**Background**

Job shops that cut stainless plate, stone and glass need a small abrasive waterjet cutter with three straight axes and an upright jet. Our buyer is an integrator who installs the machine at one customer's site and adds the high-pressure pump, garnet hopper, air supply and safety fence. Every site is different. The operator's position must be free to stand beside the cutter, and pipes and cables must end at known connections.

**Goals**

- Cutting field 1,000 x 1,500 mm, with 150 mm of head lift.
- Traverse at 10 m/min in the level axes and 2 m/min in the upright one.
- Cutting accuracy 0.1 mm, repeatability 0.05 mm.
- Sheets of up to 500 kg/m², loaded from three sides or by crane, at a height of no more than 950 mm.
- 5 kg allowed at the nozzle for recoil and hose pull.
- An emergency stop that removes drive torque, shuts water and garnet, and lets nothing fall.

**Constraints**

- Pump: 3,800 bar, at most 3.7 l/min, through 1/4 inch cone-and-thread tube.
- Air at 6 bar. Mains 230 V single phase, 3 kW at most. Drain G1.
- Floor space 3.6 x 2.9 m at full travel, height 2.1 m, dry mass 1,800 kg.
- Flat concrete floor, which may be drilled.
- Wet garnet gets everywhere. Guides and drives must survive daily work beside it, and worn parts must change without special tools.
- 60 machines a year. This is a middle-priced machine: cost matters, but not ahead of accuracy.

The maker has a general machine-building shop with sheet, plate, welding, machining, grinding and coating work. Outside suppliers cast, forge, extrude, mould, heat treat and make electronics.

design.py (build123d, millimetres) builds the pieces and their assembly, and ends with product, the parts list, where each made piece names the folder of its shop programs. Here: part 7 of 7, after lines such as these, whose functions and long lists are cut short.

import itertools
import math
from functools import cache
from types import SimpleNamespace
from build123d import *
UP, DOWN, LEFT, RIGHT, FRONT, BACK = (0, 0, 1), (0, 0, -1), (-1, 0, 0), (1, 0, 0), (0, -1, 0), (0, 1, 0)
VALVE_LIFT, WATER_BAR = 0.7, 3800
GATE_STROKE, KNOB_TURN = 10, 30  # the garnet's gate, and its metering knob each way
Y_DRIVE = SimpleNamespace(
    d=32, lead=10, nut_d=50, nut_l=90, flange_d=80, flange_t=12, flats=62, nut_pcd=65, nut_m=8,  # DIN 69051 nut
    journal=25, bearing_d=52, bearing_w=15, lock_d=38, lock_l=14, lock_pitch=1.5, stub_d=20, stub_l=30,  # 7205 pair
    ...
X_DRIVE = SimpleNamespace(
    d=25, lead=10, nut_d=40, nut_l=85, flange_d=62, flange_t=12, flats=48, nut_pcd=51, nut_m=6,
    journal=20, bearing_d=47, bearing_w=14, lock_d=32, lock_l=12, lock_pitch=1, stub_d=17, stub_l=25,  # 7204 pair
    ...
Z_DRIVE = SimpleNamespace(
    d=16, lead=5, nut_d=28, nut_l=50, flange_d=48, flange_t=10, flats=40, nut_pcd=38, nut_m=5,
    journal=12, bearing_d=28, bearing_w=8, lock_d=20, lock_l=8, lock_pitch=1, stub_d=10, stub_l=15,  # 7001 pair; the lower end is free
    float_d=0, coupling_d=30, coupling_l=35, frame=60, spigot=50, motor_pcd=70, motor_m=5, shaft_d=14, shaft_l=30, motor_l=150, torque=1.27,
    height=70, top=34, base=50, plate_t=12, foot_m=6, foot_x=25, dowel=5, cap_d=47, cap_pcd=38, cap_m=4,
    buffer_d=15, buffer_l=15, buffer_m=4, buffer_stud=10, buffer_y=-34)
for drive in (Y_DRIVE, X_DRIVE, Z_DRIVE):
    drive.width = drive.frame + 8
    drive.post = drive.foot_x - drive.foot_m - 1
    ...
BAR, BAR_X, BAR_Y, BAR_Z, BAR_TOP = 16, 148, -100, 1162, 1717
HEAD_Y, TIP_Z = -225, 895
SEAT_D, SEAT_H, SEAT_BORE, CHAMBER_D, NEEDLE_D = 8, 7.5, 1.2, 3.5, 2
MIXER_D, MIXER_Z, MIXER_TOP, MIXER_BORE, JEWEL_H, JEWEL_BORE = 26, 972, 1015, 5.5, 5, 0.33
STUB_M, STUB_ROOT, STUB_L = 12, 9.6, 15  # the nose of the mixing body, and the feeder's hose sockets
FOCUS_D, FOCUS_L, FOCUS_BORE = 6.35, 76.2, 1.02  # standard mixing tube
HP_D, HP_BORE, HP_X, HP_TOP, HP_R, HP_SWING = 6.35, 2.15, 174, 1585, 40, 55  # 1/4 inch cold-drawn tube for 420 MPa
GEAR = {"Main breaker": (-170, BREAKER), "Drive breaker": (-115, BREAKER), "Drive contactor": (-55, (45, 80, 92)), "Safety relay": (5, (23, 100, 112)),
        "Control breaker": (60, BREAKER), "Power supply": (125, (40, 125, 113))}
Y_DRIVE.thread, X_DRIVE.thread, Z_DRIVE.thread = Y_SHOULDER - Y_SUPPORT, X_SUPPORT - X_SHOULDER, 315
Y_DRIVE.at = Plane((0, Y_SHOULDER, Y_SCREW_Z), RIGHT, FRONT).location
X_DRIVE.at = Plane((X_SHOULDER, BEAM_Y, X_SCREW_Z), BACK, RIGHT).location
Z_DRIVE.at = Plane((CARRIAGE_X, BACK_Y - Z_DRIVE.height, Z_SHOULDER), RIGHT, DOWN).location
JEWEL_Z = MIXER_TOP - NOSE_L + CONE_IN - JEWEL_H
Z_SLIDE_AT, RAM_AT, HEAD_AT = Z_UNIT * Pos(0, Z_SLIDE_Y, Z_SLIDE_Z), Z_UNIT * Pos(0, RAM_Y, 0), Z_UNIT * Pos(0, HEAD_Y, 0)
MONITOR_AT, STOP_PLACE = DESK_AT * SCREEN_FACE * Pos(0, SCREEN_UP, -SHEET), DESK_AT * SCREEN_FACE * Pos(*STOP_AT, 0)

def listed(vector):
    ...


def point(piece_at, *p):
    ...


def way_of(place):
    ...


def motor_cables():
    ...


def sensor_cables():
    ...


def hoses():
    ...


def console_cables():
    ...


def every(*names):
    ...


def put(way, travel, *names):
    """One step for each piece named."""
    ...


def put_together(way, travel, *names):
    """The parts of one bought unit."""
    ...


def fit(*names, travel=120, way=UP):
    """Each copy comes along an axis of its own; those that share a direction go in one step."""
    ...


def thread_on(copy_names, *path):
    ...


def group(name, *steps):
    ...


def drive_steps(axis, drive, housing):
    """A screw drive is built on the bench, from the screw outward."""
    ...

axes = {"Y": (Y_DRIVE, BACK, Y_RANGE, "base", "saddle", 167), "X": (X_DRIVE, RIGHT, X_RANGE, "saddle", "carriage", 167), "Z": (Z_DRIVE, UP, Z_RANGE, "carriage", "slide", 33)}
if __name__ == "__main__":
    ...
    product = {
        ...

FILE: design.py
        # 230 V 25 A, in 4 mm2: plug, terminal strip, main switch, main breaker, then
        #   drive breaker 16 A and contactor, in 1.5 mm2: Y amplifier (1.2 kW, 18 A peak), X amplifier (750 W, 13 A peak), Z amplifier (400 W, 8 A peak), which
        #   together draw 7 A at full torque and traverse; each has a motor cable (orange) and an encoder cable (grey) by way of terminal strip, conduit, terminal box and drag chains
        #   control breaker 6 A and 24 V 5 A supply: computer and monitor (2.5 A), fan (0.16 A), safety relay and contactor coil (0.4 A), I/O board (1.4 A, fused 2.5 A)
        # Earth, from the terminal strip: a wire to the console's base and a strap on to the rear door; the rail clip to the mounting plate, and its spacers
        #   to the front door; a core of the conduit to the bed; a core of each motor cable to its motor and the link that carries it. The tank has no electrics.
        # I/O board inputs: three Y, three X and two Z switches, by way of the signal cable and the two sensor boxes; a ninth tells the card of a stop,
        #   and a tenth, for 4 to 20 mA, reads the beam's temperature
        # I/O board relays: the air valves for water and for garnet (0.13 A each), oil pump (0.5 A), Z brake (0.3 A, two cores of the Z motor cable; the Z amplifier
        #   lifts it once it holds the axis), and the start of the water pump (0.1 A), which ends at the terminal strip: that pump, its whip, the air supply
        #   and the garnet hopper are separate units
        # Terminal strip: mains 3 ways, motors 12, encoders with screens 15, the board's inputs 11 and outputs 10, the fence's gate switch 4, and 1 spare
        # The stop button's two channels go to the safety relay by way of four terminals, which take the fence's gate switch in series.
        #   Two of the relay's contacts open both safe-torque-off channels of each amplifier, one drops the contactor,
        #   whose mirror contact must close before a reset, and one the board's outputs: the brake grips, and water and garnet shut.
        #   The reset button starts nothing: the board's run relay stays off until the operator starts again and the card sends a pulse.
        # The ties that relieve the cables at the chains' ends, in the pedestal and behind the grommets are not drawn
        "cables": [*motor_cables(), *sensor_cables(), *hoses(), *console_cables()],
        # Each welded frame is machined and coated before anything is screwed to it
        "order": [
            *put(UP, 100, "Foot plate"), *put(UP, 600, "Leg", "Lower tie", "Stretcher", "Panel frame", "Upper tie", "Bed floor", "Bed rib", "Chain trough", "Bed deck"),
            *put(LEFT, 100, "Bed side left"), *put(RIGHT, 100, "Bed side right"), *put(UP, 300, "Leg post", "Rail seat", "Front runner", "Rear runner"), *fit("Bulkhead", way=FRONT),
            *put(UP, 400, "Y rail", "Y rail screw"), *thread_on(every("Y block")[1::2], (0, -610, 0), (0, 0, 400)), *thread_on(every("Y block")[::2], (0, -340, 0), (0, 0, 400)),
            *put(UP, 400, "Y switch", "Y switch screw", "Y dowel"),
            *drive_steps("Y", Y_DRIVE, [put(BACK, Y_DRIVE.thread, "Y nut housing")]), *put(UP, 400, "@Y drive", "Y foot screw", "Bed lug", "Bed lug screw"),
            *group("Y chain", put(UP, 50, "Y drag chain"), put(DOWN, 150, "Y chain nut")), *put(UP, 400, "@Y chain", "Y chain foot screw"),
            *put(UP, 400, "Slide plate", "Y block screw", "Y housing screw", "Y chain head screw", "Cheek dowel"),
            *put(LEFT, 100, "Rail guard-1"), *put(RIGHT, 100, "Rail guard-2", "Saddle skirt"), *fit("Guard screw", "Skirt screw"),
            *put(LEFT, 200, "Bed edge guard", "Terminal box"), *fit("Terminal box screw"),
            *put(UP, 300, "Front bellows", "Rear bellows"), *fit("Bellows tab screw", "Bellows bulkhead screw", travel=40),
            *group("way cover", put(UP, 50, "Way cover-1"), put(BACK, 50, "Way cover-2")), *put(UP, 300, "@way cover"), *fit("Way cover screw"),
            *fit("End plate", way=FRONT), *fit("End plate washer", "End plate bolt", "Leg panel", "Panel screw"),
            *group("saddle arch", put(UP, 100, "Bridge"), put(DOWN, 100, "Cheek left", "Cheek right"), fit("Cheek edge guard", "Bridge edge guard", travel=50)),
            *put(UP, 400, "@saddle arch"), *fit("Cheek screw"),
            *fit("Saddle face", way=FRONT), *fit("Face screw"), *put(LEFT, 150, "Cable duct"), *fit("Duct screw", "Duct grommet", travel=30),
            *put_together(LEFT, 150, "Oil pump", "Oil tank"), *fit("Oil pump screw"),
            *group("arm", put(UP, 100, "Pedestal flange", "Pedestal end", "Pedestal top"), put(FRONT, 100, "Pedestal wall"), put(BACK, 100, "Pedestal rear"),
                   put(UP, 200, "Beam dowel", "Beam"), fit("Beam bolt"),
                   put(UP, 200, "X rail", "X rail screw"), thread_on(every("X block")[:2], (930, 0, 0), (0, 0, 200)), thread_on(every("X block")[2:], (800, 0, 0), (0, 0, 200)),
                   put(UP, 200, "X switch", "X switch screw", "X dowel"), drive_steps("X", X_DRIVE, [put(LEFT, X_DRIVE.thread, "X nut housing")]),
                   put(UP, 200, "@X drive", "X foot screw"), put(BACK, 150, "Chain tray", "Beam sensor box", "Beam thermometer"), fit("Tray screw", "Beam box screw", "Thermometer screw")),
            *put(UP, 100, "Flange dowel"), *put(UP, 400, "@arm", "Flange washer", "Flange bolt"), *thread_on(every("Hand cover"), (0, 4, 0), (0, 0, 12), (0, 100, 0)), *fit("Hand cover screw"),
            *group("carriage", put(UP, 100, "Carriage plate", "Gusset"), fit("Gusset foot screw")),
            *put(UP, 300, "@carriage", "X block screw", "X housing screw", "Chain plate", "Chain plate screw"), *thread_on(every("Air valve"), (45, 0, 0), (0, 0, 200)), *fit("Air valve screw"),
            *thread_on(every("X drag chain"), (0, 0, 28), (0, 200, 0)), *fit("X chain foot screw", "X chain nut", "X chain head screw"),
            *group("tip", put(UP, 50, "Tip plate"), put(LEFT, 50, "Right bellows"), put(LEFT, 900, "Bellows tip screw")),
            *put(UP, 300, "Left bellows", "@tip"), *fit("Bellows lug screw", "Bellows root screw", "Tip screw"),
            *group("housing", put(UP, 100, "Housing wrap"), put(FRONT, 50, "Housing side-1"), put(RIGHT, 50, "Housing end"), put(BACK, 50, "Housing side-2")),
            *put(UP, 400, "@housing"), *fit("Housing screw"),
            *group("back plate", put(UP, 50, "Back plate"), put(BACK, 60, "Carriage sensor box"), fit("Carriage box screw")),
            *put(FRONT, 200, "@back plate", "Back edge guard", "Back plate screw", "Gusset screw", "Gusset dowel", "Z rail", "Z rail screw", "Z switch", "Z switch screw", "Z dowel"),
            *thread_on(every("Z block")[::2], (0, 0, 250), (0, -100, 0)), *thread_on(every("Z block")[1::2], (0, 0, 180), (0, -100, 0)),
            *group("ram", put(UP, 100, "Ram block"), put(DOWN, 50, "Ram"), fit("Ram screw"), put(BACK, 50, "Z slide"), fit("Ram block screw"), put(BACK, 50, "Switch dog"), fit("Dog screw")),
            *drive_steps("Z", Z_DRIVE, [put(DOWN, 200, "@ram")]), *put(FRONT, 200, "@Z drive", "Z block screw", "Z foot screw"),
            *group("Z floor", put(UP, 50, "Z floor", "Rod bush", "Boot collar", "Z buffer-2"), put(DOWN, 50, "Boot")), *put(DOWN, 200, "@Z floor"), *fit("Z floor screw"),
            *put(DOWN, 100, "Head clamp"), *fit("Clamp screw"), *put(FRONT, 300, "Z cover"),
            *group("Z cap", put(UP, 50, "Z cap", "Z lid")), *put(UP, 150, "@Z cap"), *fit("Z cover screw", "Plug washer", "Plug screw", "Grease nipple", "Bar guide", "Guide screw"),
            *group("pipe bar", put(UP, 100, "Bar strap", "Guide rod", "Pipe bar"), fit("Bar screw", "Pipe clip", "Clip screw")), *put(DOWN, 600, "@pipe bar"), *fit("Strap screw"),
            *group("head", put(UP, 50, "Valve body"), group("needle seal", put(UP, 20, "Needle seal", "Needle O-ring")), put(UP, 50, "@needle seal", "Support ring", "Support disc"),
                   put_together(UP, 60, "Valve actuator", "Valve needle"), put_together(UP, 30, "Actuator fitting", "Fitting collar"),
                   put(DOWN, 50, "Valve seat", "Collimation tube"), group("mixer", put(UP, 50, "Mixing body", "Jewel orifice")),
                   put(DOWN, 50, "@mixer", "Mixing tube"), put(DOWN, 100, "Collet", "Nozzle nut", "Splash guard")),
            *put(FRONT, 200, "@head"), *fit("Valve screw", "Garnet inlet"), *fit("Hose sleeve", travel=30),
            *group("pressure tube", put(UP, 50, "Pressure tube"), put(LEFT, 50, "Gland nut", "Tube collar"), put(UP, 100, "Clip liner-1", "Pressure coupling")),
            *put(RIGHT, 150, "@pressure tube", "Clip liner-2", "Clip cap", "Clip cap screw"), *put(LEFT, 100, "Feeder bracket"), *fit("Feeder bracket screw"),
            *group("feeder", put(UP, 50, "Feeder body"), group("knob", put(UP, 50, "Metering knob"), put(BACK, 80, "Knob seal")), put(FRONT, 100, "@knob"),
                   put_together(LEFT, 60, "Garnet gate", "Gate rod", "Gate nose"), fit("Tube union", "Keeper screw", "Feeder outlet"),
                   put(UP, 100, "Feeder glass", "Feeder lid"), put(UP, 260, "Tie rod"), fit("Tie nut", "Feeder inlet", "Feeder vent")),
            *put(FRONT, 200, "@feeder"), *fit("Feeder screw", "Feeder nut"),
            *group("tank", put(UP, 100, "Tank foot", "Skid end", "Skid side", "Skid tie", "Tank floor", "Tank side"), put(FRONT, 50, "Tank front"), put(BACK, 50, "Tank rear"),
                   put(UP, 800, "Wall stiffener", "Cross beam", "Ledge side", "Ledge end"), group("rim", put(UP, 100, "Rim end", "Rim side")), put(UP, 800, "@rim"), fit("Spigot"),
                   put_together(BACK, 120, "Drain valve", "Drain lever"), put(BACK, 120, "Standpipe"), put(UP, 800, "Wear plate", "Slat carrier"),
                   fit("Carrier screw"), put(UP, 800, "Slat")),
            *put(RIGHT, 1500, "@tank"),
            *group("console", put(UP, 50, "Console base"), put(RIGHT, 50, "Console right"), put(LEFT, 50, "Console left"),
                   put(UP, 1600, "Batten"), group("hood", put(UP, 50, "Console hood"), fit("Monitor boss", travel=600)), put(FRONT, 600, "@hood", "Front sill"),
                   put(BACK, 600, "Rear sill", "Hinge pin half"),
                   group("feet", put(UP, 50, "Levelling foot", "Foot nut")), put(DOWN, 50, "@feet"), put(UP, 60, "Earth lug", "Earth screw"),
                   fit("Console grommet", "Gland plate", "Gland plate screw", "Gland plate nut", "Conduit gland", travel=40), put(LEFT, 40, "Gland lock nut"),
                   group("front door", put(UP, 50, "Front door"), put(BACK, 50, "Door boss", "Front seal")), put(FRONT, 200, "@front door"), put(BACK, 500, "Plate spacer"),
                   group("mounting plate", put(UP, 50, "Mounting plate"), fit("Y amplifier", "X amplifier", "Z amplifier", "DIN rail", "Computer", "Amplifier screw", "Gear screw"),
                         put(LEFT, 450, *GEAR, "Terminal strip"), fit("Board post", "IO board", "Board screw")),
                   put(BACK, 600, "@mounting plate"), fit("Mounting plate screw", travel=40),
                   thread_on(every("Monitor", "Monitor panel", "Monitor gasket"), listed(Vector(way_of(MONITOR_AT)) * -60), (0, 0, -60), (0, 450, 0)), fit("Monitor screw", travel=40),
                   put_together(way_of(STOP_PLACE), 80, "Stop body", "Stop head"), put_together(LEFT, 80, "Reset body", "Reset cap"), put_together(LEFT, 50, "Main switch plate", "Main switch knob"),
                   fit("Stop nut", "Stop contacts", "Reset nut", "Reset contacts", "Main switch body", way=DOWN, travel=60),
                   fit("Main switch screw", "Keyboard ledge", "Ledge screw", "Ledge nut", "Keyboard", "Fan", "Fan filter", "Fan screw", travel=40),
                   thread_on(every("Fan nut")[:2], (9, 0, 0), (0, 20, 0), (40, 0, 0)), thread_on(every("Fan nut")[2:], (9, 0, 0), (0, -20, 0), (40, 0, 0)),
                   group("rear door", put(UP, 50, "Rear door"), put(LEFT, 30, "Hinge eye half"), put(FRONT, 50, "Earth boss", "Door lug", "Door lug screw", "Rear seal"),
                         fit("Outlet filter", "Outlet screw", "Outlet nut", travel=40),
                         put_together(BACK, 50, "Lock barrel", "Lock plug"), put(FRONT, 50, "Lock nut", "Lock cam", "Cam screw")),
                   thread_on(["@rear door"], (0, 0, 35), (-8, 0, 0), (0, 200, 0)), fit("Hinge nut", travel=20)),
            *put(LEFT, 500, "@console"), *put(UP, 100, "Mains plug")],
        # The jet starts before the garnet, and runs on after it to clear the hose
        "show": [{"move": {"Z": -55}, "seconds": 1}, {"move": {"valve": VALVE_LIFT}, "seconds": 0.3}, {"move": {"gate": GATE_STROKE}, "seconds": 0.3},
                 {"move": {"X": 300}, "seconds": 1.2}, {"move": {"Y": 450}, "seconds": 1.4}, {"move": {"X": -250}, "seconds": 1.6}, {"move": {"X": 0, "Y": 0}, "seconds": 1.4},
                 {"move": {"gate": 0}, "seconds": 0.3}, {"move": {"valve": 0}, "seconds": 0.3}, {"move": {"Z": 40}, "seconds": 1}],
        "carries": [{"on": every("Slat"), "newtons": 7400}],  # 500 kg/m2 on the cutting area
        "tolerances": {
            **{f"{axis} motor bracket": {"general": "ISO 2768-mK", "datums": [[0, -drive.height, -drive.boss], [0, drive.bearing_d / 2, -drive.bearing_w]],
                                         "features": [{"at": [0, 0, -drive.bearing_w], "d": drive.bearing_d, "size": "H7", "ra": 0.8},
                                                      {"at": [0, 0, 2 - drive.motor], "d": drive.spigot, "size": "H7", "position": 0.05}]} for axis, (drive, *_) in axes.items()},
            "Mixing body": {"general": "ISO 2768-mK", "datums": [[0, FOCUS_D / 2, -STUB_L / 2]],
                            "features": [{"at": [0, 0, -STUB_L / 2], "d": FOCUS_D, "size": "H6", "ra": 0.4},
                                         {"at": [0, 0, JEWEL_Z - MIXER_Z + 1], "d": SEAT_D, "size": "H6", "position": 0.01, "ra": 0.4}]},
            # Each dowelled pair is aligned first, and then reamed through; the programs ream each piece alone
            "together": [["Bed deck", "Y motor bracket"], ["Beam", "X motor bracket"], ["Back plate", "Z motor bracket"], ["Bridge", "Pedestal flange"], ["Pedestal top", "Beam"],
                         ["Slide plate", "Cheek left"], ["Slide plate", "Cheek right"], ["Back plate", "Gusset"]]},
        # Base and tank are shimmed level and anchored to the floor; the console stands free on its feet. Shims and anchors are not drawn
        "stands": False,
        "mounted": every("Foot plate", "Tank foot"),
        "spec": {"grams": 1500000, "volts": 230, "watts": 3000, "mates": [["Spigot-1", "G1"]],
                 "loads": [{"in": copy, "bar": WATER_BAR} for copy in every("Valve body", "Collimation tube")],
                 "flows": [{"of": "water", "bar": WATER_BAR, "in": list(point(HEAD_AT, HP_X, BAR_Y - HEAD_Y, HP_TOP + 20)), "out": list(point(HEAD_AT, 0, 0, MIXER_TOP)),
                            "open": {"valve": VALVE_LIFT}, "shut": {"valve": 0}, "bore": JEWEL_BORE}]},
    }
